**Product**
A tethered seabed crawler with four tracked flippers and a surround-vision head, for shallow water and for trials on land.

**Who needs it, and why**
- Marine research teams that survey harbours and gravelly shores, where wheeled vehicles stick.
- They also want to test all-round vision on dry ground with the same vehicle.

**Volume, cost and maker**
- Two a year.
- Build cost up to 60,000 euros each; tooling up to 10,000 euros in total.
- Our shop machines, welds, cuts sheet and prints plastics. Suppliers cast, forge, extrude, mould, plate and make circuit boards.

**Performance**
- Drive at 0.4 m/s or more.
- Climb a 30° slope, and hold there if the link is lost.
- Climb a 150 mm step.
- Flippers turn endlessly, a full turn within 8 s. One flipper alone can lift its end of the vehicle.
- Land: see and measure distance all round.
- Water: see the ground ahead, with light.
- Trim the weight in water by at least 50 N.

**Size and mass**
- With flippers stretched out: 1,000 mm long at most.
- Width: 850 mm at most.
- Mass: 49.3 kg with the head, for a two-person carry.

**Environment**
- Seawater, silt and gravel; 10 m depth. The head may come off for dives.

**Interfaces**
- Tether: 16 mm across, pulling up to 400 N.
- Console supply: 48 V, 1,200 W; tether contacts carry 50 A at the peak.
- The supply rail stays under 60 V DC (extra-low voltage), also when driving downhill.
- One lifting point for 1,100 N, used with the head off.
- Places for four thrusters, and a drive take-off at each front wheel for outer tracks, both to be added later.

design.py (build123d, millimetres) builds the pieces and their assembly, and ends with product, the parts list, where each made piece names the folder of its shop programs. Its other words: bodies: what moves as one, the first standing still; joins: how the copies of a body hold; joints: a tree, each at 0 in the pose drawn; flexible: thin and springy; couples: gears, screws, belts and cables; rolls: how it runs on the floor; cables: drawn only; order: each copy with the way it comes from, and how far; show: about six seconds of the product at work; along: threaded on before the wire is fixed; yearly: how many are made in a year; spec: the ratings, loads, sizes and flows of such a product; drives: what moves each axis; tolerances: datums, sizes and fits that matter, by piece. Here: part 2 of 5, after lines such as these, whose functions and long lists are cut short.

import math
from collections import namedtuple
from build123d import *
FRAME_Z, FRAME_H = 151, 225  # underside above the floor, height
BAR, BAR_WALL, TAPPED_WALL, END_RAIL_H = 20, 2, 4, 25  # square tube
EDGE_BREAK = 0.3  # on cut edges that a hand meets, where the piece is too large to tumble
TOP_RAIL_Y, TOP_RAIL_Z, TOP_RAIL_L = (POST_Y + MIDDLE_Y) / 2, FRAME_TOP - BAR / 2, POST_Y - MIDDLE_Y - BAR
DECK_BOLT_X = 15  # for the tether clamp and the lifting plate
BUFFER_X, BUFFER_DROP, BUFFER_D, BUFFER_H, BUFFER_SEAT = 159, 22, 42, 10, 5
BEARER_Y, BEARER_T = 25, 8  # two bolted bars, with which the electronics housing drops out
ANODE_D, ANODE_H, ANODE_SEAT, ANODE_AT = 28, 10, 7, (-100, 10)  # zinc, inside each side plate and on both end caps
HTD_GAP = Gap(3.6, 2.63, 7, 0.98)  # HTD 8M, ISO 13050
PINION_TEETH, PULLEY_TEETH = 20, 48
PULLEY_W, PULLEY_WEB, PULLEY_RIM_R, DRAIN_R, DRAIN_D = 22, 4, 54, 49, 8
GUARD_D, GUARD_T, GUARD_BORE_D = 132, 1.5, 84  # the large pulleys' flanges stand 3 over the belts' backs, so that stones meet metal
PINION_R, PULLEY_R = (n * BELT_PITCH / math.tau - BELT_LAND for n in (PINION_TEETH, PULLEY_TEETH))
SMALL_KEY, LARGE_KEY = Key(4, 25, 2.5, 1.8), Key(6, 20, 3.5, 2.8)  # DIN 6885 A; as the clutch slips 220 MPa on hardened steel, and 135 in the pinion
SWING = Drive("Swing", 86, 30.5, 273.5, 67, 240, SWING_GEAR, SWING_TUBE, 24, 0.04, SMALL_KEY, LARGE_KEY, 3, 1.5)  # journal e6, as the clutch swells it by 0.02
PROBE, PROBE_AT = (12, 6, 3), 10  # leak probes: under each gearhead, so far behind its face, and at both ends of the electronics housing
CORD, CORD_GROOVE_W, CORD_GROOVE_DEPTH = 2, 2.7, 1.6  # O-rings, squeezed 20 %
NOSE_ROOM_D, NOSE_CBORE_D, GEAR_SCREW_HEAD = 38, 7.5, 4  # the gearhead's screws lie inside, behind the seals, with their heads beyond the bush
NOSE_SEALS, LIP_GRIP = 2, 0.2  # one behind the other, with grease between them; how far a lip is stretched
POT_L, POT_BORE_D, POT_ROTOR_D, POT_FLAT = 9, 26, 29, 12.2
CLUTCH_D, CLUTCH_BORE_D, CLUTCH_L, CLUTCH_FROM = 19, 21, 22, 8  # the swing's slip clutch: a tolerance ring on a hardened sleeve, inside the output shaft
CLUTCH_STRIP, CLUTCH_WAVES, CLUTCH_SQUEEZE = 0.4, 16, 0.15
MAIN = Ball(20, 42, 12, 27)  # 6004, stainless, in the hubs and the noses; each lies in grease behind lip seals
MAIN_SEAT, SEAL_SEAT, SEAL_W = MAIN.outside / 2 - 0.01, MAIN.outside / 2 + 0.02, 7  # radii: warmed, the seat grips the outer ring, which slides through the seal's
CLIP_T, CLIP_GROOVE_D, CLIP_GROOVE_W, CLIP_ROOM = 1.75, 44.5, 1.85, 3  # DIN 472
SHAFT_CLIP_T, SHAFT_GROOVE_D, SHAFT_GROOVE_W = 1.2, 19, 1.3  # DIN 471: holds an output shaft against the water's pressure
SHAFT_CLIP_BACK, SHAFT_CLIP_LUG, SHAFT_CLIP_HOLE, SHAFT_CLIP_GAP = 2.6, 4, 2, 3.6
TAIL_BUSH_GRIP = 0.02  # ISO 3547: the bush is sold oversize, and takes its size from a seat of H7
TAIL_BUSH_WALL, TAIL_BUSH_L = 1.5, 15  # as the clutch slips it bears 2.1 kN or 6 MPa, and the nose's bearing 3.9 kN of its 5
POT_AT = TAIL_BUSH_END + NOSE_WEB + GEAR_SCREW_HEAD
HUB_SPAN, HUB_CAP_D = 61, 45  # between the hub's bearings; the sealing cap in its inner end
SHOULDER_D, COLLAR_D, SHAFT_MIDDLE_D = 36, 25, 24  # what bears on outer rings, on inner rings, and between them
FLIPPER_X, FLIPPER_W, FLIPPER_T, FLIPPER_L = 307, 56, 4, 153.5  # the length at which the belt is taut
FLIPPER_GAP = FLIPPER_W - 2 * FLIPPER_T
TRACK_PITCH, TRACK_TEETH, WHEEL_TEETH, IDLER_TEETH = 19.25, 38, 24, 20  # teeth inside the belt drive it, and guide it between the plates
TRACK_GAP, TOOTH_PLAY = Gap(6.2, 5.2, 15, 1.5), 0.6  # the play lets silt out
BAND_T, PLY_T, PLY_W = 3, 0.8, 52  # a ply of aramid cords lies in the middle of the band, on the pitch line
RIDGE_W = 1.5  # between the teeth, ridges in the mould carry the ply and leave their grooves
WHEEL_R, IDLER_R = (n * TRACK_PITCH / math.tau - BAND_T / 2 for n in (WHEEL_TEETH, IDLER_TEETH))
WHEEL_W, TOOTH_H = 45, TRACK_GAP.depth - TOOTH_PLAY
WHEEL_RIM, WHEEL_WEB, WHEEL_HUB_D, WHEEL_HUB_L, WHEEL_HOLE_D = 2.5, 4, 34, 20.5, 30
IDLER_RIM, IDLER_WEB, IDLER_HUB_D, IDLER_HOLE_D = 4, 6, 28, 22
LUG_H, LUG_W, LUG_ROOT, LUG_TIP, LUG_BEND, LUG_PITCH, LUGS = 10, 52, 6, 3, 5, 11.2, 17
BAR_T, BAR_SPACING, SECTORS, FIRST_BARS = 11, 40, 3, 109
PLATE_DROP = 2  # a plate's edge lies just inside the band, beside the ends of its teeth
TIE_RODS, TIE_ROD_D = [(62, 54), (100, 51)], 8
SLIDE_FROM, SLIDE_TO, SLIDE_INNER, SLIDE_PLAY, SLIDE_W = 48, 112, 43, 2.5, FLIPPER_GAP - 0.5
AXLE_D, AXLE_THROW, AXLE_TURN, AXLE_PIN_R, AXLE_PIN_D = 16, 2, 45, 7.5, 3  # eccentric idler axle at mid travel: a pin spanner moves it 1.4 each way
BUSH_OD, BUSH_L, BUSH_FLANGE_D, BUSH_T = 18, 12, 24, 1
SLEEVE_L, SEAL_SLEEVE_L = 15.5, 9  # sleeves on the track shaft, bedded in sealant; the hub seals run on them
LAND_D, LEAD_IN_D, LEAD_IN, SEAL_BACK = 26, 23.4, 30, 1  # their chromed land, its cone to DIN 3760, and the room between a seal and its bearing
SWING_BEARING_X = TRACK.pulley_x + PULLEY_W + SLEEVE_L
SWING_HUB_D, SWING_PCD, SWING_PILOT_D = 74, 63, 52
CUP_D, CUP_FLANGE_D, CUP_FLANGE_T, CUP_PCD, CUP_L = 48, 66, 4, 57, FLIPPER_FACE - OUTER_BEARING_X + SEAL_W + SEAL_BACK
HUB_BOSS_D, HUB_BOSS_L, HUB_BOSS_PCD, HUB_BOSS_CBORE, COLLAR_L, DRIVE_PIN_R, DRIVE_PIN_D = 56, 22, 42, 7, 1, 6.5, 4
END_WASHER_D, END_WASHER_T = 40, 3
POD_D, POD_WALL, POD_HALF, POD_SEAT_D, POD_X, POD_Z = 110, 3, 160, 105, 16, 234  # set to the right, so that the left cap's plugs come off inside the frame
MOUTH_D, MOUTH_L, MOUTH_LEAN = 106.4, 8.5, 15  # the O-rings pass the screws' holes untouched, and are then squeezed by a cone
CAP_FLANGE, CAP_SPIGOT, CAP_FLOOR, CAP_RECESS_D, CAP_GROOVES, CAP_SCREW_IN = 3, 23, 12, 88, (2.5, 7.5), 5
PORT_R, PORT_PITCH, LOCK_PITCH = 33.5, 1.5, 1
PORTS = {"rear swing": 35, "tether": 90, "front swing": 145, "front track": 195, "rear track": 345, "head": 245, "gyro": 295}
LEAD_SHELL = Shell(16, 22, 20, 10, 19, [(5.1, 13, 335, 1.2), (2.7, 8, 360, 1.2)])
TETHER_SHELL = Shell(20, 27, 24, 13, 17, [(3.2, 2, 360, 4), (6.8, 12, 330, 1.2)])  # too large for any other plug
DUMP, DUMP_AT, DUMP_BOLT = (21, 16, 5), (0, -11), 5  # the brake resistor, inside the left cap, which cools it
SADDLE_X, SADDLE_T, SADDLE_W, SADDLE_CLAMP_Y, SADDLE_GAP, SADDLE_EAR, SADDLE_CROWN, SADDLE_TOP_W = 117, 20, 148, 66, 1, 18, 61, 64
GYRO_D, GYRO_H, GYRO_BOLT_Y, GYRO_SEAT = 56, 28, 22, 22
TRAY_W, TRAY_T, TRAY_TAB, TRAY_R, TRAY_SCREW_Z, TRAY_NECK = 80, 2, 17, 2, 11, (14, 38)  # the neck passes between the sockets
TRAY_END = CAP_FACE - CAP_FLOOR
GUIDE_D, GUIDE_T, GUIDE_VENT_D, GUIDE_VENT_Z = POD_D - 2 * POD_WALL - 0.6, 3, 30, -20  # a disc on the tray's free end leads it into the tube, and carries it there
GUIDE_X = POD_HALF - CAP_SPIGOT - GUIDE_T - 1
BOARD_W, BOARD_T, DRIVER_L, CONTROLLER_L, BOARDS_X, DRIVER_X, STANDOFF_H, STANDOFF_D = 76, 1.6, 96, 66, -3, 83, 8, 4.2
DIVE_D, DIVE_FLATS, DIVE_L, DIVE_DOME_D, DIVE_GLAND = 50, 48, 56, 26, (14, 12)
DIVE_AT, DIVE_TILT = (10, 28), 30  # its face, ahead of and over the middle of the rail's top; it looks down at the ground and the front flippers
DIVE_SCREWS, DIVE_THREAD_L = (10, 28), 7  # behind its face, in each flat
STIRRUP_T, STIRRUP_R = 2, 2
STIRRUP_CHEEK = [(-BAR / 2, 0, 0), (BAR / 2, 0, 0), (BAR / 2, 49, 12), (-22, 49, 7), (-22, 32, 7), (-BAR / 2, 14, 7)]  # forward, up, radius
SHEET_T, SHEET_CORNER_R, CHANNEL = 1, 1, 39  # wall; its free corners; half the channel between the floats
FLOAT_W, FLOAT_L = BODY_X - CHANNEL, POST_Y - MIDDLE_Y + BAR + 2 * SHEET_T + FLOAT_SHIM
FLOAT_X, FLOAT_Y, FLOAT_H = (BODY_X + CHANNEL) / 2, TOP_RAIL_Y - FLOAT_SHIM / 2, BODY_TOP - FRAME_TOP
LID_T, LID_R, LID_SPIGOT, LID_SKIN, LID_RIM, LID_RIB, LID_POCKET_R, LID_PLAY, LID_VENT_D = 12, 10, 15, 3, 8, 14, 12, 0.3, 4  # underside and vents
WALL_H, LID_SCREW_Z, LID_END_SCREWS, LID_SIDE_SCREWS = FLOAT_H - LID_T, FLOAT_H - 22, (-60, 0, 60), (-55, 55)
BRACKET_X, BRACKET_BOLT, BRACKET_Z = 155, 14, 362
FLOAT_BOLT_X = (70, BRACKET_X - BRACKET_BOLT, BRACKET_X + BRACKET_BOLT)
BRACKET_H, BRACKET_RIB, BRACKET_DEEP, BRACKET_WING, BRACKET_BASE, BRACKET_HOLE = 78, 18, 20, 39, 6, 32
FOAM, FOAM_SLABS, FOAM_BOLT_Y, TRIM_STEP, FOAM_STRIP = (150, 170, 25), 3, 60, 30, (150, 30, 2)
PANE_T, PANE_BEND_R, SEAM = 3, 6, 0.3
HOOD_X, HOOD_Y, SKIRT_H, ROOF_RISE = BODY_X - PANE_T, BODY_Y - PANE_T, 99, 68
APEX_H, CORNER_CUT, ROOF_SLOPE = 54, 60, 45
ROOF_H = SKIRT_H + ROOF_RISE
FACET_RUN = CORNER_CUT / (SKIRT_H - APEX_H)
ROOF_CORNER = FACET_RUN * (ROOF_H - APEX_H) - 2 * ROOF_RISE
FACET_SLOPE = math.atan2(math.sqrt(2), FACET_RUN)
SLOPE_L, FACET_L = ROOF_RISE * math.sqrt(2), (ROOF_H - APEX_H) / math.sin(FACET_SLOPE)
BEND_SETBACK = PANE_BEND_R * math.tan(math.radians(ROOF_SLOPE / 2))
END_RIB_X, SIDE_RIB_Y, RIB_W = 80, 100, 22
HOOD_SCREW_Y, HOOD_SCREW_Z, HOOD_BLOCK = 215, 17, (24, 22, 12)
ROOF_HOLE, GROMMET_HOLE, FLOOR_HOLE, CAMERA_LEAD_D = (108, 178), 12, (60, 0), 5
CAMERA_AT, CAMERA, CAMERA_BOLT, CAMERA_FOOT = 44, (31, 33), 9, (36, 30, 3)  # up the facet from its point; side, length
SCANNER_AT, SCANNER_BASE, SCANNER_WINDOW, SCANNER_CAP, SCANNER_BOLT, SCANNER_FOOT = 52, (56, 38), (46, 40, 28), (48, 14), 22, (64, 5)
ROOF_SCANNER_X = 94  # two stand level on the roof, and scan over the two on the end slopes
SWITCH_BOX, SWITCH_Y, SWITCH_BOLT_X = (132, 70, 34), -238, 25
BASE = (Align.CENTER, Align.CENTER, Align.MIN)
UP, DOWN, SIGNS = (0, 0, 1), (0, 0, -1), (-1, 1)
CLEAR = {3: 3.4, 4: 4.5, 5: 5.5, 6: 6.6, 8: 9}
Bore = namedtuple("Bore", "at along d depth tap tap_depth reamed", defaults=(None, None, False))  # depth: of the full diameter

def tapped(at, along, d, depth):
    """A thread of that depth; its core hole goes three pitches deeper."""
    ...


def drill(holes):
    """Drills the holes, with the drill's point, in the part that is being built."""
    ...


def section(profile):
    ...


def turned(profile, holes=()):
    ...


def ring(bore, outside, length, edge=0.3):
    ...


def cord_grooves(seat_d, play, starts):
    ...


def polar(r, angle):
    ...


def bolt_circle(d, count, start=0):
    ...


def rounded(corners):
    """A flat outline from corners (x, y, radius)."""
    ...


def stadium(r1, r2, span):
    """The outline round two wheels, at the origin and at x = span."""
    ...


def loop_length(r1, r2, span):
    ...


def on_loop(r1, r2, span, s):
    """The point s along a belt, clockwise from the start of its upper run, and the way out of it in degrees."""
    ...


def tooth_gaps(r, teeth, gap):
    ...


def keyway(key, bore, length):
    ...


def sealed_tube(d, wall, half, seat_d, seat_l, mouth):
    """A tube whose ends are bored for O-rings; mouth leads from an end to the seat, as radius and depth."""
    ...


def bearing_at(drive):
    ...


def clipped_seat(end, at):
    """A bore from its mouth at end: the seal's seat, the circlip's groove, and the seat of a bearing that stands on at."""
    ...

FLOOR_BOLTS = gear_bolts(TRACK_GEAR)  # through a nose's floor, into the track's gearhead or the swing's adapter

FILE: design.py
def annulus(inner_r, outer_r, z):
    with BuildSketch(Plane.XY.offset(z)) as band:
        Circle(outer_r)
        Circle(inner_r, mode=Mode.SUBTRACT)
    return band.sketch


# Both large pulleys are pocketed from z = 0, the side toward the plate, and have a flange there; the other flange is screwed on after the belt.
PULLEY_POCKET = PULLEY_W - PULLEY_WEB
PULLEY_RIM = [(PULLEY_RIM_R, 0), (PULLEY_RIM_R, -GUARD_T, 0.3), (GUARD_D / 2, -GUARD_T, 0.3), (GUARD_D / 2, 0, 0.6), (PULLEY_R, 0), (PULLEY_R, PULLEY_W, 0.4)]
TRACK_PULLEY = [(MAIN.bore / 2, 0, 0.5), *PULLEY_RIM, (MAIN.bore / 2, PULLEY_W, 0.5)]
SWING_SEAT, SWING_FACE = SWING_BEARING_X - SWING.pulley_x, FLIPPER_X - SWING.pulley_x
SWING_END, CLIP_AT = SWING_FACE + FLIPPER_T - 0.5, SWING_SEAT + MAIN.width
SWING_PULLEY = [(SEAL_SEAT, 0, 0.5), *PULLEY_RIM, (SWING_HUB_D / 2, PULLEY_W), (SWING_HUB_D / 2, SWING_FACE, 0.3), (SWING_PILOT_D / 2 - 0.15, SWING_FACE),
                (SWING_PILOT_D / 2 - 0.15, SWING_END, 0.5), *clipped_seat(SWING_END, SWING_SEAT), (SHOULDER_D / 2, SWING_SEAT), (SHOULDER_D / 2, SEAL_W), (SEAL_SEAT, SEAL_W)]
DRAINS, GUARD_SCREWS = (bolt_circle(2 * DRAIN_R, 6, start) for start in (30, 0))
GUARD_HOLES = [tapped((*at, PULLEY_W), DOWN, 3, PULLEY_WEB + 1) for at in GUARD_SCREWS]
SWING_BOLTS = bolt_circle(SWING_PCD, 6)
SWING_PULLEY_HOLES = [tapped((*at, SWING_FACE), DOWN, 5, SWING_FACE - PULLEY_POCKET + 2) for at in SWING_BOLTS]


def make_pulley(profile, hub_d, keyed):
    with BuildPart() as pulley:
        revolve(section(profile), Axis.Z)
        extrude(annulus(hub_d / 2, PULLEY_RIM_R, 0), PULLEY_POCKET, mode=Mode.SUBTRACT)
        with Locations(*DRAINS):
            Hole(DRAIN_D / 2)
        extrude(tooth_gaps(PULLEY_R, PULLEY_TEETH, HTD_GAP), PULLEY_W, UP, mode=Mode.SUBTRACT)
        drill(GUARD_HOLES)
        if keyed:
            keyway(LARGE_KEY, MAIN.bore, PULLEY_W)
        else:
            drill(SWING_PULLEY_HOLES)
    return pulley.part


def make_track_pulley():
    return make_pulley(TRACK_PULLEY, WHEEL_HUB_D, keyed=True)


def make_swing_pulley():
    return make_pulley(SWING_PULLEY, SWING_PILOT_D, keyed=False)


def make_pulley_flange():
    with BuildPart() as flange:
        with BuildSketch():
            Circle(GUARD_D / 2)
            Circle(GUARD_BORE_D / 2, mode=Mode.SUBTRACT)
            with Locations(*DRAINS):
                Circle(DRAIN_D / 2, mode=Mode.SUBTRACT)
            with Locations(*GUARD_SCREWS):
                Circle(CLEAR[3] / 2, mode=Mode.SUBTRACT)
        extrude(amount=GUARD_T)
    return flange.part


# A sleeve's cone, at z = 0, lies against its bearing: that end goes through the lips first.
CONE_L = round((LAND_D - LEAD_IN_D) / 2 / math.tan(math.radians(LEAD_IN)), 1)
SPACER_SLEEVE, SEAL_SLEEVE = ([(MAIN.bore / 2 + 0.025, 0, 0.3), (LEAD_IN_D / 2, 0), (LAND_D / 2, CONE_L), *ring(MAIN.bore + 0.05, LAND_D, length)[2:]] for length in (SLEEVE_L, SEAL_SLEEVE_L))


def make_spacer_sleeve():
    return turned(SPACER_SLEEVE)


def make_seal_sleeve():
    return turned(SEAL_SLEEVE)


def collar(d, length):
    """A turned end piece whose nose bears on a sleeve or on a bearing's inner ring."""
    return [(CLEAR[6] / 2, 0), (COLLAR_D / 2, 0, 0.3), (COLLAR_D / 2, COLLAR_L), (d / 2, COLLAR_L, 0.5), (d / 2, COLLAR_L + length, 1)]


END_WASHER = [*collar(END_WASHER_D, END_WASHER_T), (CLEAR[6] / 2, COLLAR_L + END_WASHER_T)]
HUB_BOSS_END = COLLAR_L + HUB_BOSS_L
HUB_BOSS = [*collar(HUB_BOSS_D, HUB_BOSS_L), (5.5, HUB_BOSS_END), (5.5, HUB_BOSS_END - HUB_BOSS_CBORE), (CLEAR[6] / 2, HUB_BOSS_END - HUB_BOSS_CBORE)]
HUB_BOSS_HOLES = [*[tapped((*at, HUB_BOSS_END), DOWN, 4, 8) for at in bolt_circle(HUB_BOSS_PCD, 4)], Bore((-DRIVE_PIN_R, 0, 0), UP, DRIVE_PIN_D + 0.1, 6)]


def make_end_washer():
    return turned(END_WASHER)


def make_hub_boss():  # takes the wheel of an outer track
    return turned(HUB_BOSS, HUB_BOSS_HOLES)


# ---------------------------------------------------------------- flippers
TIE_ROD_SPOTS = [(x, s * y) for x, y in TIE_RODS for s in SIGNS]
AXLE_SCREW = (FLIPPER_L, -AXLE_THROW, 0)
CUP_BOLTS = bolt_circle(CUP_PCD, 3)
OUTER_PLATE_HOLES = [tapped((*at, FLIPPER_T), DOWN, 4, FLIPPER_T + 2) for at in CUP_BOLTS]


def round_wheels(more):
    return stadium(WHEEL_R + more, IDLER_R + more, FLIPPER_L)


def flipper_outline(hub_hole):
    with BuildSketch() as outline:
        add(round_wheels(-PLATE_DROP))
        Circle(hub_hole / 2, mode=Mode.SUBTRACT)
        with Locations(*TIE_ROD_SPOTS):
            Circle(CLEAR[4] / 2, mode=Mode.SUBTRACT)
        with Locations(AXLE_SCREW):
            Circle(CLEAR[5] / 2, mode=Mode.SUBTRACT)
    return outline.sketch


def make_inner_plate():
    with BuildPart() as plate:
        with BuildSketch():
            add(flipper_outline(SWING_PILOT_D))
            with Locations(*SWING_BOLTS):
                Circle(CLEAR[5] / 2, mode=Mode.SUBTRACT)
            SlotArc(Edge.make_circle(AXLE_PIN_R, Plane(AXLE_SCREW), 90 - AXLE_TURN, 90 + AXLE_TURN), FLIPPER_T, mode=Mode.SUBTRACT)  # for the pin spanner
        extrude(amount=FLIPPER_T)
    return plate.part


def make_outer_plate():
    with BuildPart() as plate:
        extrude(flipper_outline(CUP_D), FLIPPER_T)
        drill(OUTER_PLATE_HOLES)
    return plate.part


CUP_FACE, CUP_SEAT = CUP_L - FLIPPER_T, SEAL_W + SEAL_BACK
CUP_FLOOR = CUP_SEAT + MAIN.width + 0.3
BEARING_CUP = [(SEAL_SEAT, 0, 0.5), (CUP_D / 2 - 0.15, 0, 0.5), (CUP_D / 2 - 0.15, CUP_FACE - CUP_FLANGE_T), (CUP_FLANGE_D / 2, CUP_FACE - CUP_FLANGE_T, 0.3), (CUP_FLANGE_D / 2, CUP_FACE, 0.3),
               (CUP_D / 2 - 0.15, CUP_FACE), (CUP_D / 2 - 0.15, CUP_L, 0.5), (SEAL_SEAT, CUP_L, 0.5), (SEAL_SEAT, CUP_L - SEAL_W), (SHOULDER_D / 2, CUP_L - SEAL_W), (SHOULDER_D / 2, CUP_FLOOR),
               (MAIN_SEAT, CUP_FLOOR), (MAIN_SEAT, SEAL_W), (SEAL_SEAT, SEAL_W)]
BEARING_CUP_HOLES = [Bore((*at, CUP_FACE), DOWN, CLEAR[4], CUP_FLANGE_T) for at in CUP_BOLTS]


def make_bearing_cup():
    return turned(BEARING_CUP, BEARING_CUP_HOLES)


TIE_ROD = [(0, 0), (TIE_ROD_D / 2, 0, 0.3), (TIE_ROD_D / 2, FLIPPER_GAP, 0.3), (0, FLIPPER_GAP)]
TIE_ROD_HOLES = [tapped((0, 0, 0), UP, 4, 10), tapped((0, 0, FLIPPER_GAP), DOWN, 4, 10)]
IDLER_AXLE = [(0, 0), (AXLE_D / 2 - 0.05, 0, 0.3), (AXLE_D / 2 - 0.05, FLIPPER_GAP, 0.3), (0, FLIPPER_GAP)]
IDLER_AXLE_HOLES = [tapped((-AXLE_THROW, 0, 0), UP, 5, 10), tapped((-AXLE_THROW, 0, FLIPPER_GAP), DOWN, 5, 10), Bore((AXLE_PIN_R - AXLE_THROW, 0, 0), UP, AXLE_PIN_D, 5)]


def make_plate_spacer():
    return turned(TIE_ROD, TIE_ROD_HOLES)


def make_idler_axle():
    return turned(IDLER_AXLE, IDLER_AXLE_HOLES)


def slide_outline():
    with BuildSketch() as outline:
        add(round_wheels(-TOOTH_H - 0.3))  # the teeth slide on it
        with Locations((SLIDE_FROM, SLIDE_INNER)):
            Rectangle(SLIDE_TO - SLIDE_FROM, WHEEL_R, align=(Align.MIN, Align.MIN), mode=Mode.INTERSECT)
        Circle(WHEEL_R + SLIDE_PLAY, mode=Mode.SUBTRACT)
        with Locations((FLIPPER_L, 0)):
            Circle(IDLER_R + SLIDE_PLAY, mode=Mode.SUBTRACT)
        fillet(outline.vertices().sort_by(Axis.Y)[-2:], 3)
    return outline.sketch


SLIDE_HOLE_D = TIE_ROD_D + 0.3


def make_belt_slide():
    with BuildPart() as slide:
        extrude(slide_outline(), SLIDE_W)
        with Locations(*TIE_RODS):
            Hole(SLIDE_HOLE_D / 2)
    return slide.part


WHEEL_RIM_R, IDLER_RIM_R = WHEEL_R - TRACK_GAP.depth - WHEEL_RIM, IDLER_R - TRACK_GAP.depth - IDLER_RIM
DRIVE_WHEEL = [(MAIN.bore / 2, 0, 0.5), (WHEEL_R, 0, 0.8), (WHEEL_R, WHEEL_W, 0.8), (WHEEL_RIM_R, WHEEL_W, 0.3), (WHEEL_RIM_R, WHEEL_HUB_L), (MAIN.bore / 2, WHEEL_HUB_L, 0.5)]
IDLER = [(BUSH_OD / 2, 0, 0.5), (IDLER_R, 0, 0.8), (IDLER_R, WHEEL_W, 0.8), (BUSH_OD / 2, WHEEL_W, 0.5)]
WHEEL_HOLES, IDLER_HOLES = bolt_circle(WHEEL_RIM_R + WHEEL_HUB_D / 2, 6, 30), bolt_circle(IDLER_RIM_R + IDLER_HUB_D / 2, 6)
IDLER_POCKET = (WHEEL_W - IDLER_WEB) / 2


def make_drive_wheel():
    with BuildPart() as wheel:
        revolve(section(DRIVE_WHEEL), Axis.Z)
        extrude(annulus(WHEEL_HUB_D / 2, WHEEL_RIM_R, 0), WHEEL_HUB_L - WHEEL_WEB, mode=Mode.SUBTRACT)
        with Locations(*WHEEL_HOLES):
            Hole(WHEEL_HOLE_D / 2)
        extrude(tooth_gaps(WHEEL_R, WHEEL_TEETH, TRACK_GAP), WHEEL_W, UP, mode=Mode.SUBTRACT)
        keyway(LARGE_KEY, MAIN.bore, WHEEL_HUB_L)
    return wheel.part


def make_idler():
    with BuildPart() as idler:
        revolve(section(IDLER), Axis.Z)
        for z in (0, WHEEL_W - IDLER_POCKET):
            extrude(annulus(IDLER_HUB_D / 2, IDLER_RIM_R, z), IDLER_POCKET, mode=Mode.SUBTRACT)
        with Locations(*IDLER_HOLES):
            Hole(IDLER_HOLE_D / 2)
        extrude(tooth_gaps(IDLER_R, IDLER_TEETH, TRACK_GAP), WHEEL_W, UP, mode=Mode.SUBTRACT)
    return idler.part


BELT_BACK_LOOP, PITCH_LOOP = ((WHEEL_R + more, IDLER_R + more, FLIPPER_L) for more in (BAND_T, BAND_T / 2))
SECTOR_L = loop_length(*BELT_BACK_LOOP) / SECTORS
LUG_SPOTS = [FIRST_BARS + (k + 0.5) * SECTOR_L + (n - (LUGS - 1) / 2) * LUG_PITCH for k in range(SECTORS) for n in range(LUGS)]
BAR_SPOTS = [FIRST_BARS + k * SECTOR_L + s * BAR_SPACING / 2 for k in range(SECTORS) for s in SIGNS]


def wrap_middle(r1, r2, span):
    """How far along a belt the middle of its wrap on the first wheel lies."""
    return -r1 * (math.pi / 2 + math.asin((r1 - r2) / span))


def lug_roots(spots):
    """Planes just under the belt's back."""
    return [Plane((x, y, 0), x_dir=polar(1, out - 90), z_dir=polar(1, out)).offset(-0.5) for x, y, out in (on_loop(*BELT_BACK_LOOP, s) for s in spots)]


def lug():
    with BuildPart() as bent:
        with BuildSketch(Plane.XZ.shift_origin((-LUG_BEND / 2, 0, 0))) as middle:
            Polygon((-LUG_ROOT / 2, 0), (LUG_ROOT / 2, 0), (LUG_TIP / 2, LUG_H + 0.5), (-LUG_TIP / 2, LUG_H + 0.5), align=None)
        for s in SIGNS:
            extrude(middle.sketch, math.hypot(LUG_BEND, LUG_W / 2), (LUG_BEND, s * LUG_W / 2, 0))
    return bent.part


def tooth_spots(shift=0):
    """Places on the pitch line, with +x out of the belt; shift is in pitches."""
    pitch = loop_length(*PITCH_LOOP) / TRACK_TEETH
    return [Location((x, y), out) for x, y, out in (on_loop(*PITCH_LOOP, wrap_middle(*PITCH_LOOP) + (k + shift) * pitch) for k in range(TRACK_TEETH))]


def belt_teeth():
    """Round teeth, which stand inward from the pitch line."""
    r = TRACK_GAP.root - TOOTH_PLAY
    centre = Vector(r - TOOTH_H - BAND_T / 2, 0)
    flank = centre + Vector(polar(r, 90 + TRACK_GAP.flank))
    foot = Vector(0, flank.Y - flank.X * math.tan(math.radians(TRACK_GAP.flank)))
    with BuildSketch() as tooth:
        with BuildLine():
            RadiusArc((centre.X - r, 0), flank, r)
            Polyline(flank, foot, (0, 0))
            mirror(about=Plane.XZ)
        make_face()
    with BuildSketch() as teeth:
        with Locations(*tooth_spots()):
            add(tooth.sketch)
    return teeth.sketch


def make_cord_ply():
    with BuildPart() as ply:
        extrude(round_wheels((BAND_T + PLY_T) / 2), PLY_W / 2, both=True)
        extrude(round_wheels((BAND_T - PLY_T) / 2), PLY_W / 2, both=True, mode=Mode.SUBTRACT)
    return ply.part


def make_track_belt():
    bent, ply = lug(), make_cord_ply()
    with BuildPart() as belt:
        extrude(round_wheels(BAND_T), FLIPPER_W / 2, both=True)
        extrude(round_wheels(0), FLIPPER_W / 2, both=True, mode=Mode.SUBTRACT)
        extrude(belt_teeth(), WHEEL_W / 2, both=True)
        with Locations(*lug_roots(LUG_SPOTS)):
            add(bent)
        with Locations(*lug_roots(BAR_SPOTS)):
            Box(BAR_T, LUG_W, LUG_H + 0.5, align=BASE)
        add(ply, mode=Mode.SUBTRACT)
        with Locations(*tooth_spots(0.5)):
            Box(BAND_T, RIDGE_W, PLY_W - 2, align=(Align.MAX, Align.CENTER, Align.CENTER), mode=Mode.SUBTRACT)
    return belt.part


# ---------------------------------------------------------------- electronics housing
MOUTH_CONE = (MOUTH_D - POD_SEAT_D) / 2 / math.tan(math.radians(MOUTH_LEAN))

POD_TUBE = sealed_tube(POD_D, POD_WALL, POD_HALF, POD_SEAT_D, CAP_SPIGOT + 2, [(MOUTH_D / 2, 0, 0.5), (MOUTH_D / 2, MOUTH_L), (POD_SEAT_D / 2, MOUTH_L + MOUTH_CONE)])
CAP_SCREW_ANGLES = (15, 165, 270)  # between the sockets; a cap fits one way only
POD_TUBE_HOLES = [Bore((*polar(POD_D / 2, a), s * (POD_HALF - CAP_SCREW_IN)), (*polar(-1, a), 0), CLEAR[4], 4) for s in SIGNS for a in CAP_SCREW_ANGLES]
CAP_L, CAP_R, CAP_STEP_R, CAP_STEP = CAP_SPIGOT + CAP_FLANGE, POD_SEAT_D / 2 - 0.05, MOUTH_D / 2 - 0.1, CAP_SPIGOT - MOUTH_L + 0.3
CAP_RECESS = CAP_L - CAP_FLOOR
END_CAP = [(0, CAP_RECESS), (CAP_RECESS_D / 2, CAP_RECESS), (CAP_RECESS_D / 2, 0, 0.5), (CAP_R, 0, 1), *cord_grooves(POD_SEAT_D, 0.05, CAP_GROOVES),
           (CAP_R, CAP_STEP - 0.6), (CAP_STEP_R, CAP_STEP), (CAP_STEP_R, CAP_SPIGOT), (POD_D / 2, CAP_SPIGOT, 0.3), (POD_D / 2, CAP_L, 1), (0, CAP_L)]
CAP_HOLES = [tapped((0, 0, CAP_L), DOWN, 5, 6.2),  # for the anode, or for a knob that draws the cap
             *[tapped((*polar(CAP_STEP_R, a), CAP_SPIGOT - CAP_SCREW_IN), (*polar(-1, a), 0), 4, 7.2) for a in CAP_SCREW_ANGLES]]
TRAY_TABS = {1: (GUIDE_X, 31), -1: (TRAY_END, 12)}  # reach and half the screws' spacing: one tab carries the guide disc, the other is screwed to the left cap
END_CAP_HOLES = [*CAP_HOLES, *[tapped((*polar(PORT_R, a), CAP_L), DOWN, (TETHER_SHELL if name == "tether" else LEAD_SHELL).port, CAP_FLOOR + 3) for name, a in PORTS.items()],
                 *[tapped((s * TRAY_TABS[-1][1], TRAY_SCREW_Z, CAP_RECESS), UP, 4, 6.2) for s in SIGNS], tapped((DUMP_AT[0] + DUMP_BOLT, DUMP_AT[1], CAP_RECESS), UP, 3, 6)]
BLANK_CAP_HOLES = [*CAP_HOLES, tapped((0, PORT_R, CAP_L), DOWN, LEAD_SHELL.port, CAP_FLOOR + 3)]


def make_housing_tube():
    return turned(POD_TUBE, POD_TUBE_HOLES)


def make_end_cap():
    return turned(END_CAP, END_CAP_HOLES)


def make_blank_cap():
    return turned(END_CAP, BLANK_CAP_HOLES)


SADDLE_H = POD_Z - FRAME_Z
SADDLE_HOLES = [*[tapped((s * BEARER_Y, -SADDLE_H, SADDLE_T / 2), (0, 1, 0), 6, 14) for s in SIGNS],
                *[tapped((s * SADDLE_CLAMP_Y, -SADDLE_GAP, SADDLE_T / 2), (0, -1, 0), 6, 18) for s in SIGNS]]
SADDLE_CAP_HOLES = [*[Bore((s * SADDLE_CLAMP_Y, SADDLE_GAP, SADDLE_T / 2), (0, 1, 0), CLEAR[6], SADDLE_EAR) for s in SIGNS],
                    *[tapped((s * GYRO_BOLT_Y, SADDLE_CROWN, SADDLE_T / 2), (0, -1, 0), 4, 13) for s in SIGNS]]


def cradle(corners):
    with BuildSketch() as outline:
        add(rounded([*corners, *[(-x, y, r) for x, y, r in corners[::-1]]]))
        Circle(POD_D / 2, mode=Mode.SUBTRACT)
    return outline.sketch


def saddle_outline():
    return cradle([(BEARER_Y + BAR / 2, -SADDLE_H, 0), (SADDLE_W / 2, -30, 10), (SADDLE_W / 2, -SADDLE_GAP, 0)])


def saddle_cap_outline():
    return cradle([(SADDLE_W / 2, SADDLE_GAP, 0), (SADDLE_W / 2, SADDLE_EAR, 0), (SADDLE_CLAMP_Y - 8.5, SADDLE_EAR, 3.5), (SADDLE_CLAMP_Y - 8.5, 40, 10), (SADDLE_TOP_W / 2, SADDLE_CROWN, 6)])


def make_saddle():
    with BuildPart() as saddle:
        extrude(saddle_outline(), SADDLE_T)
        drill(SADDLE_HOLES)
    return saddle.part


def make_saddle_cap():
    with BuildPart() as cap:
        extrude(saddle_cap_outline(), SADDLE_T)
        drill(SADDLE_CAP_HOLES)
    return cap.part


def board_holes(length):  # uneven, so that a board fits one way only
    return [(s * (length / 2 - inset), side * (BOARD_W / 2 - 4)) for side, inset in ((1, 4), (-1, 12)) for s in SIGNS]


# Each board's middle on the tray, with +z away from it; a driver's +x end looks at its cap.
DRIVER_SPOTS = {(side, over): Pos(BOARDS_X + side * DRIVER_X, 0, 0) * Rot(0, 0, 90 - 90 * side) * Rot(90 - 90 * over, 0, 0) for side in SIGNS for over in SIGNS}
FUSE_SPOT, CONTROLLER_SPOT = Pos(BOARDS_X, 0, 0), Pos(BOARDS_X, 0, 0) * Rot(180, 0, 0)
BOARD_SPOTS = [*[("Driver board", at, DRIVER_L) for at in DRIVER_SPOTS.values()], ("Fuse board", FUSE_SPOT, CONTROLLER_L), ("Controller board", CONTROLLER_SPOT, CONTROLLER_L)]
STANDOFF_SPOTS = [at * Pos(x, y, -TRAY_T / 2) for _, at, length in BOARD_SPOTS for x, y in board_holes(length)]
GUIDE_SCREWS = [(s * TRAY_TABS[1][1], TRAY_SCREW_Z) for s in SIGNS]
TRAY_HOLES = [*[Bore((at.position.X, at.position.Y, TRAY_T / 2), DOWN, STANDOFF_D, TRAY_T + 1) for at in STANDOFF_SPOTS],
              *[Bore((way * end, s * y, TRAY_SCREW_Z), (-way, 0, 0), STANDOFF_D if way > 0 else CLEAR[4], TRAY_T + 1) for way, (end, y) in TRAY_TABS.items() for s in SIGNS]]


def make_tray():
    with BuildPart() as tray:
        with BuildSketch(Plane.XZ) as side:
            right, left = ([(s * end, -TRAY_T / 2), (s * end, TRAY_TAB), (s * (end - TRAY_T), TRAY_TAB), (s * (end - TRAY_T), TRAY_T / 2)] for s, (end, _) in TRAY_TABS.items())
            Polygon(*right, *left[::-1], align=None)
            for tab in (right, left):
                fillet(side.vertices().sort_by_distance(tab[0])[0], TRAY_R + TRAY_T)
                fillet(side.vertices().sort_by_distance(tab[-1])[0], TRAY_R)
        extrude(amount=TRAY_W / 2, both=True)
        with BuildSketch(), Locations(*[(-TRAY_END, s * TRAY_W) for s in SIGNS]):
            RectangleRounded(2 * TRAY_NECK[0], 2 * TRAY_W - TRAY_NECK[1], 2 * TRAY_R)
        extrude(amount=TRAY_TAB, both=True, mode=Mode.SUBTRACT)
        drill(TRAY_HOLES)
    return tray.part


def make_guide_disc():
    with BuildPart() as disc:
        with BuildSketch():
            Circle(GUIDE_D / 2)
            with Locations(*GUIDE_SCREWS):
                Circle(CLEAR[3] / 2, mode=Mode.SUBTRACT)
            with Locations((0, GUIDE_VENT_Z)):
                Circle(GUIDE_VENT_D / 2, mode=Mode.SUBTRACT)
        extrude(amount=GUIDE_T)
    return disc.part


def make_board(length):
    with BuildPart() as board:
        with BuildSketch():
            Rectangle(length, BOARD_W)
            with Locations(*board_holes(length)):
                Circle(1.6, mode=Mode.SUBTRACT)
        extrude(amount=BOARD_T)
    return board.part


def make_driver_board():
    return make_board(DRIVER_L)


def make_controller_board():
    return make_board(CONTROLLER_L)


def make_fuse_board():
    return make_board(CONTROLLER_L)


# ---------------------------------------------------------------- dive camera
DIVE_FACE = Plane((0, *DIVE_AT), x_dir=(1, 0, 0), z_dir=(0, *polar(1, -DIVE_TILT)))
STIRRUP_HALF = DIVE_FLATS / 2 + STIRRUP_T
STIRRUP_FOOT_HOLES = [Bore((s * DECK_BOLT_X, 0, 0), UP, CLEAR[4], STIRRUP_T + 1) for s in SIGNS]
STIRRUP_CHEEK_HOLES = {s: [Bore(tuple(DIVE_FACE.from_local_coords((s * STIRRUP_HALF, 0, -back))), (-s, 0, 0), CLEAR[4], STIRRUP_T + 1) for back in DIVE_SCREWS] for s in SIGNS}
STIRRUP_HOLES = [*STIRRUP_FOOT_HOLES, *STIRRUP_CHEEK_HOLES[-1], *STIRRUP_CHEEK_HOLES[1]]


def make_camera_stirrup():
    with BuildPart() as stirrup:
        with BuildSketch(Plane.XZ) as channel:
            Rectangle(2 * STIRRUP_HALF, DIVE_L, align=(Align.CENTER, Align.MIN))
            with Locations((0, STIRRUP_T)):
                Rectangle(DIVE_FLATS, DIVE_L, align=(Align.CENTER, Align.MIN), mode=Mode.SUBTRACT)
            fillet(channel.vertices().group_by(Axis.Y)[1], STIRRUP_R)
            fillet(channel.vertices().group_by(Axis.Y)[0], STIRRUP_R + STIRRUP_T)
        extrude(amount=DIVE_L, both=True)
        extrude(Plane.YZ * rounded(STIRRUP_CHEEK), STIRRUP_HALF, both=True, mode=Mode.INTERSECT)
        drill(STIRRUP_HOLES)
    return stirrup.part


# ---------------------------------------------------------------- floats
WALL_L = FLOAT_L - 2 * SHEET_T


def float_end_outline():
    with BuildSketch() as outline:
        with Locations((0, -BAR)):
            Rectangle(FLOAT_W, WALL_H + BAR, align=(Align.CENTER, Align.MIN))
        fillet(outline.vertices().group_by(Axis.Y)[0], SHEET_CORNER_R)
        with Locations(*[(x, LID_SCREW_Z) for x in LID_END_SCREWS]):
            Circle(CLEAR[3] / 2, mode=Mode.SUBTRACT)
        with Locations(*[(x - FLOAT_X, -BAR / 2) for x in FLOAT_BOLT_X]):
            Circle(CLEAR[4] / 2, mode=Mode.SUBTRACT)
    return outline.sketch


def make_float_end():
    with BuildPart() as wall:
        extrude(float_end_outline(), SHEET_T / 2, both=True)
        chamfer([edge for face in wall.faces().filter_by(Plane.XY) for edge in face.outer_wire().edges().sort_by(Axis.Y)[:-1]], EDGE_BREAK)  # the lid covers the top edge
    return wall.part


def float_side_outline():
    with BuildSketch() as outline:
        Rectangle(WALL_L, WALL_H, align=(Align.CENTER, Align.MIN))
        with Locations(*[(x, LID_SCREW_Z) for x in LID_SIDE_SCREWS]):
            Circle(CLEAR[3] / 2, mode=Mode.SUBTRACT)
    return outline.sketch


def make_float_side():
    with BuildPart() as wall:
        extrude(float_side_outline(), SHEET_T / 2, both=True)
        chamfer(wall.edges().filter_by(Axis.X).group_by(Axis.Y)[0], EDGE_BREAK)  # the other edges are welded, or lie under the lid
    return wall.part


# The lid's shoulder lies on z = 0.
SPIGOT_X, SPIGOT_Y = FLOAT_W / 2 - SHEET_T - LID_PLAY, WALL_L / 2 - LID_PLAY
LID_SCREWS = [*[((x, s * SPIGOT_Y), (0, s, 0)) for s in SIGNS for x in LID_END_SCREWS], *[((s * SPIGOT_X, y), (s, 0, 0)) for s in SIGNS for y in LID_SIDE_SCREWS]]
LID_POCKET_X = (SPIGOT_X - LID_RIM + LID_RIB / 2) / 2
LID_HOLES = [*[Bore((s * LID_POCKET_X, 0, LID_T), DOWN, LID_VENT_D, LID_SKIN + 1) for s in SIGNS],
             *[Bore((*at, LID_SCREW_Z - WALL_H), tuple(-v for v in out), 2.3, LID_RIM + 1) for at, out in LID_SCREWS],
             *[tapped((0, s * FOAM_BOLT_Y + k * TRIM_STEP, -LID_SPIGOT), UP, 6, 15) for s in SIGNS for k in (-1, 0, 1)], tapped((0, 0, LID_T), DOWN, 5, 15)]


def lid_pockets():
    with BuildSketch(Plane.XY.offset(-LID_SPIGOT)) as pockets:
        with GridLocations(2 * LID_POCKET_X, 0, 2, 1):
            RectangleRounded(SPIGOT_X - LID_RIM - LID_RIB / 2, 2 * (SPIGOT_Y - LID_RIM), LID_POCKET_R)
    return pockets.sketch


def lid_spigot():
    with BuildSketch() as spigot:
        RectangleRounded(2 * SPIGOT_X, 2 * SPIGOT_Y, LID_POCKET_R)  # clear of the corner welds
    return spigot.sketch


def make_float_lid():
    with BuildPart() as lid:
        Box(FLOAT_W, FLOAT_L, LID_T, align=BASE)
        fillet(lid.edges().group_by(Axis.Z)[-1], LID_R)
        extrude(lid_spigot(), -LID_SPIGOT)
        extrude(lid_pockets(), LID_SPIGOT + LID_T - LID_SKIN, mode=Mode.SUBTRACT)
        drill(LID_HOLES)
    return lid.part


def make_foam_slab():
    with BuildPart() as slab:
        with BuildSketch():
            RectangleRounded(*FOAM[:2], 10)
            with GridLocations(0, 2 * FOAM_BOLT_Y, 1, 2):
                Circle(9, mode=Mode.SUBTRACT)
        extrude(amount=FOAM[2])
    return slab.part


def make_foam_strip():
    with BuildPart() as strip:
        with BuildSketch():
            RectangleRounded(FOAM_STRIP[1], FOAM_STRIP[0], 8)
            with GridLocations(0, 2 * FOAM_BOLT_Y, 1, 2):
                Circle(CLEAR[6] / 2, mode=Mode.SUBTRACT)
        extrude(amount=FOAM_STRIP[2])
    return strip.part


BRACKET_BOLTS = [(s * BRACKET_BOLT, TOP_RAIL_Z - BRACKET_Z) for s in SIGNS]
BRACKET_TAPS = [(0, s * BRACKET_HOLE) for s in SIGNS]


def bracket_outline():
    y = TOP_RAIL_Z - BRACKET_Z
    right = [(BRACKET_RIB / 2, -BRACKET_H / 2, 4), (BRACKET_WING / 2, y - 9, 8), (BRACKET_WING / 2, y + 9, 8), (BRACKET_RIB / 2, BRACKET_H / 2, 4)]
    return rounded([*right, *[(-x, y, r) for x, y, r in right[::-1]]])


def bracket_rib():
    with BuildSketch() as rib:
        RectangleRounded(BRACKET_RIB, BRACKET_H, 4)
    return rib.sketch


def make_thruster_bracket():
    with BuildPart() as bracket:
        extrude(bracket_outline(), BRACKET_BASE)
        extrude(bracket_rib(), BRACKET_DEEP)
        with Locations(*BRACKET_BOLTS):
            Hole(CLEAR[4] / 2)
        with Locations(*BRACKET_TAPS):
            Hole(3)  # M6, for a thruster
    return bracket.part


# ---------------------------------------------------------------- vision head
FLOAT_SPOTS = [(x * FLOAT_X, y * FLOAT_Y) for x in SIGNS for y in SIGNS]
SCANNER_BOLTS = [(s * SCANNER_BOLT, s * SCANNER_BOLT) for s in SIGNS]
CAMERA_BOLTS = [(s * CAMERA_BOLT, 0) for s in SIGNS]
LEAD_HOLE_D = 10


def make_canopy_floor():
    with BuildPart() as floor:
        with BuildSketch():
            RectangleRounded(2 * HOOD_X - 1, 2 * HOOD_Y - 1, 3)
            with Locations(*FLOAT_SPOTS):
                Circle(3.5, mode=Mode.SUBTRACT)  # wide, for the acrylic's growth
            with Locations(*[(s * SWITCH_BOLT_X, SWITCH_Y) for s in SIGNS]):
                Circle(CLEAR[3] / 2, mode=Mode.SUBTRACT)
            with Locations(FLOOR_HOLE):
                Circle(GROMMET_HOLE / 2, mode=Mode.SUBTRACT)
        extrude(amount=PANE_T)
    return floor.part


def slope_half(half, s):
    """Half the width of a roof slope, s above the skirt's top."""
    return half - CORNER_CUT - (ROOF_RISE + ROOF_CORNER - CORNER_CUT) * s / SLOPE_L


def skirt_outline(half, lap, screws):
    top = SKIRT_H - BEND_SETBACK
    right = [(half + lap, 0), *([(half + lap, APEX_H)] if lap else []), (half, APEX_H), (half - FACET_RUN * (top - APEX_H), top)]
    with BuildSketch() as skirt:
        Polygon(*right, *[(-x, y) for x, y in right[::-1]], align=None)
        if screws:
            with Locations(*[(s * HOOD_SCREW_Y, HOOD_SCREW_Z) for s in SIGNS]):
                Circle(2.75, mode=Mode.SUBTRACT)
    return skirt.sketch


def slope_outline(half, scanner):
    right = [(slope_half(half, s), s) for s in (BEND_SETBACK, SLOPE_L)]
    with BuildSketch() as slope:
        Polygon(*right, *[(-x, y) for x, y in right[::-1]], align=None)
        if scanner:
            with Locations((0, SCANNER_AT)):
                Circle(LEAD_HOLE_D / 2, mode=Mode.SUBTRACT)
                with Locations(*SCANNER_BOLTS):
                    Circle(CLEAR[3] / 2, mode=Mode.SUBTRACT)
    return slope.sketch


SLOPE = Pos(0, SKIRT_H, 0) * Rot(-ROOF_SLOPE, 0, 0)  # a panel's inner face is z = 0, +y is up and +z out


def make_panel(half, lap, screws):
    with BuildPart() as panel:
        extrude(skirt_outline(half, lap, screws), PANE_T)
        with BuildSketch(Plane.XZ.offset(BEND_SETBACK - SKIRT_H)):
            Rectangle(2 * slope_half(half, BEND_SETBACK), PANE_T, align=(Align.CENTER, Align.MIN))
        revolve(axis=Axis((0, SKIRT_H - BEND_SETBACK, -PANE_BEND_R), (-1, 0, 0)), revolution_arc=ROOF_SLOPE)
        extrude(SLOPE * slope_outline(half, not screws), PANE_T)  # the end panels carry a rangefinder, the side panels the hood's screws
    return panel.part


END_PANEL, SIDE_PANEL = (HOOD_X, PANE_T, False), (HOOD_Y, 0, True)


def make_end_panel():
    return make_panel(*END_PANEL)


def make_side_panel():
    return make_panel(*SIDE_PANEL)


ROOF_HOLES = [(x * ROOF_HOLE[0], y * ROOF_HOLE[1]) for x in SIGNS for y in SIGNS]


def make_roof():
    with BuildPart() as roof:
        with BuildSketch() as plan:
            Rectangle(2 * (HOOD_X - ROOF_RISE - SEAM), 2 * (HOOD_Y - ROOF_RISE - SEAM))
            chamfer(plan.vertices(), ROOF_CORNER)
            with Locations(*[(s * ROOF_SCANNER_X, 0) for s in SIGNS]):
                Circle(LEAD_HOLE_D / 2, mode=Mode.SUBTRACT)
            with Locations(*[(s * ROOF_SCANNER_X - y, x) for s in SIGNS for x, y in SCANNER_BOLTS]):  # the rangefinders stand a quarter turn round
                Circle(CLEAR[3] / 2, mode=Mode.SUBTRACT)
            with Locations(*ROOF_HOLES):
                Circle(GROMMET_HOLE / 2, mode=Mode.SUBTRACT)
        extrude(amount=PANE_T)
    return roof.part


def make_corner_pane():  # from the facet's point, +y up it
    widest = (SKIRT_H - APEX_H) / math.sin(FACET_SLOPE)
    right = [(CORNER_CUT / math.sqrt(2) - SEAM, widest), (ROOF_CORNER / math.sqrt(2) - SEAM, FACET_L)]
    with BuildPart() as pane:
        with BuildSketch():
            Polygon((0, SEAM), *right, *[(-x, y) for x, y in right[::-1]], align=None)
            with Locations(*[(x, CAMERA_AT + y) for x, y in CAMERA_BOLTS]):
                Circle(CLEAR[3] / 2, mode=Mode.SUBTRACT)
        extrude(amount=PANE_T)
    return pane.part


def make_rib():  # +x runs inward from the skirt
    inner = RIB_W * math.tan(math.radians(ROOF_SLOPE / 2))
    with BuildPart() as rib:
        extrude(rounded([(0, PANE_T, 0), (RIB_W, PANE_T, 0), (RIB_W, SKIRT_H - inner, 10), (ROOF_RISE + inner, ROOF_H - RIB_W, 10), (ROOF_RISE + 30, ROOF_H - RIB_W, 6),
                         (ROOF_RISE + 30, ROOF_H, 0), (ROOF_RISE, ROOF_H, 0), (0, SKIRT_H, PANE_BEND_R + 1)]), PANE_T / 2, both=True)
    return rib.part


def make_gusset():  # +x runs inward along the diagonal, from the facet's point
    run, rise, start = FACET_L * math.cos(FACET_SLOPE), ROOF_H - APEX_H, 12
    low = (start * math.cos(FACET_SLOPE), start * math.sin(FACET_SLOPE))
    with BuildPart() as gusset:
        extrude(rounded([(*low, 0), (low[0] + RIB_W, low[1], 4), (run + 30, rise - RIB_W, 6), (run + 30, rise, 0), (run, rise, 0)]), PANE_T / 2, both=True)
    return gusset.part


HOOD_BLOCK_HOLES = [tapped((0, HOOD_SCREW_Z - PANE_T, HOOD_BLOCK[2]), DOWN, 4, HOOD_BLOCK[2] + 2)]


def make_hood_block():
    with BuildPart() as block:
        Box(*HOOD_BLOCK, align=(Align.CENTER, Align.MIN, Align.MIN))
        drill(HOOD_BLOCK_HOLES)
    return block.part


def make_camera_foot():
    with BuildPart() as foot:
        with BuildSketch():
            RectangleRounded(*CAMERA_FOOT[:2], 3)
            with Locations(*CAMERA_BOLTS):
                Circle(CLEAR[3] / 2, mode=Mode.SUBTRACT)
        extrude(amount=CAMERA_FOOT[2])
    return foot.part


def make_rangefinder_foot():
    with BuildPart() as foot:
        with BuildSketch():
            RectangleRounded(SCANNER_FOOT[0], SCANNER_FOOT[0], 5)
            Circle(LEAD_HOLE_D / 2, mode=Mode.SUBTRACT)
            with Locations(*SCANNER_BOLTS):
                Circle(CLEAR[4] / 2, mode=Mode.SUBTRACT)
        extrude(amount=SCANNER_FOOT[1])
    return foot.part


# ---------------------------------------------------------------- bought parts
HEADS = {"ISO4762": {4: (7, 4), 5: (8.5, 5), 6: (10, 6)}, "ISO7380": {3: (5.7, 1.65), 4: (7.6, 2.2), 5: (9.5, 2.75), 6: (10.5, 3.3), 8: (14, 4.4)},
         "ISO4017": {5: (8, 3.5)}, "TAPPING": {2.9: (5.5, 2.4), 4.2: (8, 3.5)}}
SCREWS = {"Tie screw": ("TAPPING", 4.2, 9.5), "Rail bolt": ("ISO4762", 6, 16), "Strip screw": ("ISO7380", 8, 20), "Buffer screw": ("ISO7380", 6, 16),
          "Lifting plate screw": ("ISO4762", 4, 16), "Tether clamp screw": ("ISO4762", 4, 45), "Module bolt": ("ISO4762", 6, 40), "Tube set screw": ("ISO4026", 5, 10),
          "Nose screw": ("ISO7380", 5, 16), "Gearhead screw": ("ISO4762", 4, 30), "Pinion screw, thread lock": ("ISO7380", 6, 12),
          "Jack screw": ("ISO4017", 5, 30), "Jack bar screw": ("ISO7380", 5, 20), "Axle tube screw": ("ISO7380", 5, 8), "Anode screw": ("ISO7380", 5, 12), "Resistor screw": ("ISO7380", 3, 10),
          "Hub bolt": ("ISO4017", 5, 20), "Shaft end screw, thread lock": ("ISO7380", 6, 20), "Hub boss screw, thread lock": ("ISO4762", 6, 30), "Swing pulley screw, thread lock": ("ISO4762", 5, 16),
          "Spacer screw, thread lock": ("ISO7380", 4, 12), "Axle screw, thread lock": ("ISO7380", 5, 12), "Cup screw, thread lock": ("ISO7380", 4, 8), "Cap screw": ("ISO7380", 4, 8), "Tray screw": ("ISO7380", 4, 6),
          "Board screw": ("ISO7380", 3, 6), "Saddle bolt": ("ISO4762", 6, 35), "Gyro screw": ("ISO4762", 4, 30), "Lid screw": ("TAPPING", 2.9, 9.5), "Foam bolt": ("ISO4762", 6, 90),
          "Float screw": ("ISO7380", 4, 8), "Bracket screw": ("ISO7380", 4, 12), "Floor screw": ("ISO7380", 5, 16), "Hood screw": ("ISO7380", 4, 12),
          "Camera screw": ("ISO7380", 3, 10), "Rangefinder screw": ("ISO7380", 3, 12), "Switch screw": ("ISO7380", 3, 8),
          "Bearer bolt, thread lock": ("ISO4762", 6, 10), "Saddle screw": ("ISO7380", 6, 20), "Guide screw": ("ISO7380", 3, 8), "Flange screw, thread lock": ("ISO7380", 3, 6),
          "Swing gearhead screw": ("ISO4762", 5, 20), "Adapter screw": ("ISO4762", 4, 12), "Stirrup screw, thread lock": ("ISO7380", 4, 8)}


def make_screw(name):
    standard, d, length = SCREWS[name]
    across, high = HEADS[standard][d] if standard in HEADS else (d, 0)
    shank = [(0, -length), (d / 2, -length, 0.5), (d / 2, 0)]
    head = {"ISO4762": [(across / 2, 0), (across / 2, high, 0.1 * d)], "ISO4026": [], "ISO4017": [(d / 2, high)]}.get(
        standard, [(across / 2, 0), (across / 2, 0.15 * high), (0.44 * across, 0.45 * high), (0.34 * across, 0.77 * high), (0.22 * across, high)])
    with BuildPart() as screw:
        revolve(section([*shank, *head, (0, high)]), Axis.Z)
        if standard == "ISO4017":
            with BuildSketch():
                RegularPolygon(across / 2, 6, major_radius=False)
            extrude(amount=high)
        else:
            with BuildSketch(Plane.XY.offset(high)):
                RegularPolygon({"ISO4762": 0.4, "ISO4026": 0.25}.get(standard, 0.3) * d, 6, major_radius=False)
            extrude(amount=-0.45 * d, mode=Mode.SUBTRACT)
    return screw.part


def make_lock_nut(d):
    across, hexagon, high = {6: (10, 5.2, 7), 8: (13, 6.8, 9.2)}[d]
    with BuildPart() as nut:
        with BuildSketch():
            RegularPolygon(across / 2, 6, major_radius=False)
        extrude(amount=hexagon)
        Cylinder(0.47 * across, high, align=BASE)
        Hole(d / 2)
    return nut.part


def make_jack_nut():
    with BuildPart() as nut:
        with BuildSketch():
            RegularPolygon(4, 6, major_radius=False)
        extrude(amount=2.7)
        Hole(2.5)
    return nut.part


def make_dowel(d, length):
    return turned([(0, 0), (d / 2, 0, 0.1 * d), (d / 2, length, 0.1 * d), (0, length)])


def make_anode():
    return turned([(CLEAR[5] / 2, 0), (ANODE_D / 2, 0), (ANODE_D / 2, ANODE_H, 2), (5.5, ANODE_H), (5.5, ANODE_SEAT), (CLEAR[5] / 2, ANODE_SEAT)])


def make_plain_ring(bore, outside, length):
    with BuildPart() as plain:
        Cylinder(outside / 2, length, align=BASE)
        Hole(bore / 2)
    return plain.part


def make_inner_ring(ball):
    return turned(ring(ball.bore, ball.inner, ball.width))


def make_outer_ring(ball):
    return turned(ring(ball.inner + 0.5, ball.outside, ball.width))


def make_potentiometer():
    """Its peg lies in a screw's counterbore and reaches the bearing, so that it can neither turn nor lift."""
    with BuildPart() as case:
        Cylinder(NOSE_ROOM_D / 2 - 0.1, POT_L, align=BASE)
        with Locations(FLOOR_BOLTS[0]):
            Cylinder(NOSE_CBORE_D / 2 - 0.1, bearing_at(SWING) - POT_AT - 0.1, align=BASE)
        Hole(POT_ROTOR_D / 2 + 0.05)
    return case.part


def make_potentiometer_rotor():
    with BuildPart() as rotor:
        with BuildSketch(Plane.XY.offset(0.5)):
            Circle(POT_ROTOR_D / 2)
        extrude(amount=POT_L - 0.5)
        with BuildSketch():
            Circle(POT_BORE_D / 2 + 0.02)
            with Locations((POT_FLAT, 0)):
                Rectangle(POT_BORE_D, POT_BORE_D, align=(Align.MIN, Align.CENTER), mode=Mode.SUBTRACT)
        extrude(amount=POT_L, mode=Mode.SUBTRACT)
    return rotor.part


def make_o_ring(bore):
    with BuildPart() as cord:
        Torus((bore + CORD) / 2, CORD / 2)
    return cord.part


def make_key(key):
    with BuildPart() as piece:
        with BuildSketch():
            SlotOverall(key.length, key.b)
        extrude(amount=key.b)
    return piece.part


def make_lip_seal(shaft_d):  # the lip looks toward +z, at the water
    r, w = shaft_d / 2 - LIP_GRIP, SEAL_W
    h = SEAL_SEAT - r
    case = [(0.93, 0), (1, 0.1), (1, 0.9), (0.93, 1), (0.76, 1), (0.72, 0.95), (0.72, 0.28)]
    lip = [(0.3, 0.28), (0.25, 0.42), (0.3, 0.56), (0.4, 0.62), (0.4, 0.72), (0.3, 0.76), (0.36, 0.88), (0.23, 0.95), (0, 0.72), (0.205, 0.28), (0.22, 0)]
    return turned([*[(r + a * h, b * w) for a, b in case], *[(r + a * w, b * w) for a, b in lip]])


def make_hub_seal():  # one sprung lip looks at the water and one at the bearing, with grease between them
    r, w = LAND_D / 2 - LIP_GRIP, SEAL_W
    half = [(SEAL_SEAT, 0.4), (SEAL_SEAT - 0.6, 0.5), (SEAL_SEAT - 2.2, 0.5), (SEAL_SEAT - 2.2, 0.1), (r + 2.4, 0.1), (r + 2.8, 0.25), (r + 2.4, 0.42), (r + 1.4, 0.45), (r, 0.25), (r + 0.9, 0.05)]
    return turned([*[(radius, w * (0.5 + share)) for radius, share in half], *[(radius, w * (0.5 - share)) for radius, share in half[::-1]]])


def make_output_bush(drive):
    return turned(ring(drive.journal, drive.journal + 2 * TAIL_BUSH_WALL + TAIL_BUSH_GRIP, TAIL_BUSH_L))


def make_tolerance_ring():
    wave = (CLUTCH_BORE_D - CLUTCH_D) / 2 + CLUTCH_SQUEEZE
    with BuildPart() as band:
        Cylinder(CLUTCH_D / 2 + CLUTCH_STRIP, CLUTCH_L, align=BASE)
        with Locations((0, 0, CLUTCH_L / 2)), PolarLocations(CLUTCH_D / 2, CLUTCH_WAVES, 180 / CLUTCH_WAVES):
            Cylinder(wave, CLUTCH_L - 3)
        Hole(CLUTCH_D / 2 - 0.02)
        Box(CLUTCH_D, 1, CLUTCH_L, align=(Align.MIN, Align.CENTER, Align.MIN), mode=Mode.SUBTRACT)
    return band.part


def make_tube_probe(gear):  # lies under the gearhead, whose face is z = 0
    with BuildPart() as probe:
        with BuildSketch(Plane.XY.offset(-PROBE_AT)):
            Rectangle(PROBE[1], gear.d / 2 + gear.probe_t, align=(Align.CENTER, Align.MAX))
            Circle(gear.d / 2, mode=Mode.SUBTRACT)
        extrude(amount=PROBE[0] / 2, both=True)
    return probe.part


def make_housing_probe():
    with BuildPart() as probe:
        Box(*PROBE, align=BASE)
    return probe.part


def make_clinch_nut():
    return turned([(1.5, -0.9), (STANDOFF_D / 2, -0.9), (STANDOFF_D / 2, 0), (3.15, 0), (3.15, 1.5), (1.5, 1.5)])


def make_sealing_cap():
    r = HUB_CAP_D / 2
    return turned([(0, 0), (r, 0, 0.5), (r, SEAL_W, 0.5), (r - 2, SEAL_W), (r - 2, 2), (0, 2)])


def make_bush():
    return turned([(AXLE_D / 2, BUSH_T - BUSH_L), (BUSH_OD / 2, BUSH_T - BUSH_L, 0.5), (BUSH_OD / 2, 0), (BUSH_FLANGE_D / 2, 0), (BUSH_FLANGE_D / 2, BUSH_T), (AXLE_D / 2, BUSH_T, 0.3)])


def make_circlip():
    r = CLIP_GROOVE_D / 2
    with BuildPart() as clip:
        with BuildSketch():
            Circle(r)
            with Locations((0, -0.8)):
                Circle(r - 3.3, mode=Mode.SUBTRACT)
            with Locations(*[(s * 6, 3.8 - r) for s in SIGNS]):
                Circle(2.6)
                Circle(1.25, mode=Mode.SUBTRACT)
            Rectangle(7, 2 * r, align=(Align.CENTER, Align.MAX), mode=Mode.SUBTRACT)
        extrude(amount=CLIP_T)
    return clip.part


def make_shaft_circlip():
    r, across = SHAFT_GROOVE_D / 2, (SHAFT_CLIP_GAP + SHAFT_CLIP_LUG) / 2
    down = math.sqrt((r + SHAFT_CLIP_LUG / 2) ** 2 - across ** 2)
    with BuildPart() as clip:
        with BuildSketch() as outline:
            with Locations((0, 0.2 * SHAFT_CLIP_BACK)):
                Circle(r + 0.8 * SHAFT_CLIP_BACK)
            with Locations(*[(s * across, 0) for s in SIGNS]):
                Rectangle(SHAFT_CLIP_LUG, 2 * r, align=(Align.CENTER, Align.MAX))
            Circle(r + SHAFT_CLIP_LUG, mode=Mode.INTERSECT)
            Circle(r, mode=Mode.SUBTRACT)
            Rectangle(SHAFT_CLIP_GAP, 2 * r, align=(Align.CENTER, Align.MAX), mode=Mode.SUBTRACT)
            fillet(outline.vertices(), 0.4)
            with Locations(*[(s * across, -down) for s in SIGNS]):
                Circle(SHAFT_CLIP_HOLE / 2, mode=Mode.SUBTRACT)
        extrude(amount=SHAFT_CLIP_T)
    return clip.part

def make_grommet(bore):
    return turned([(bore / 2, -PANE_T - 2.5), (5.5, -PANE_T - 2.5), (6.9, -PANE_T - 0.5), (6.9, -PANE_T), (GROMMET_HOLE / 2, -PANE_T), (GROMMET_HOLE / 2, 0), (8, 0), (8, 2, 0.6), (bore / 2, 2)])


def make_buffer():
    return turned([(3.2, 0), (BUFFER_D / 2, 0), (BUFFER_D / 2 - 1, BUFFER_H, 1.5), (6.5, BUFFER_H), (6.5, BUFFER_SEAT), (3.2, BUFFER_SEAT)])


def make_eye_bolt():  # DIN 580 M8
    with BuildPart() as bolt:
        revolve(section([(0, -13), (4, -13, 0.7), (4, 0), (10, 0), (10, 2.7), (2.2, 6), (0, 6)]), Axis.Z)
        with Locations(Location((0, 0, 18), (90, 0, 0))):
            Torus(14, 4)
    return bolt.part
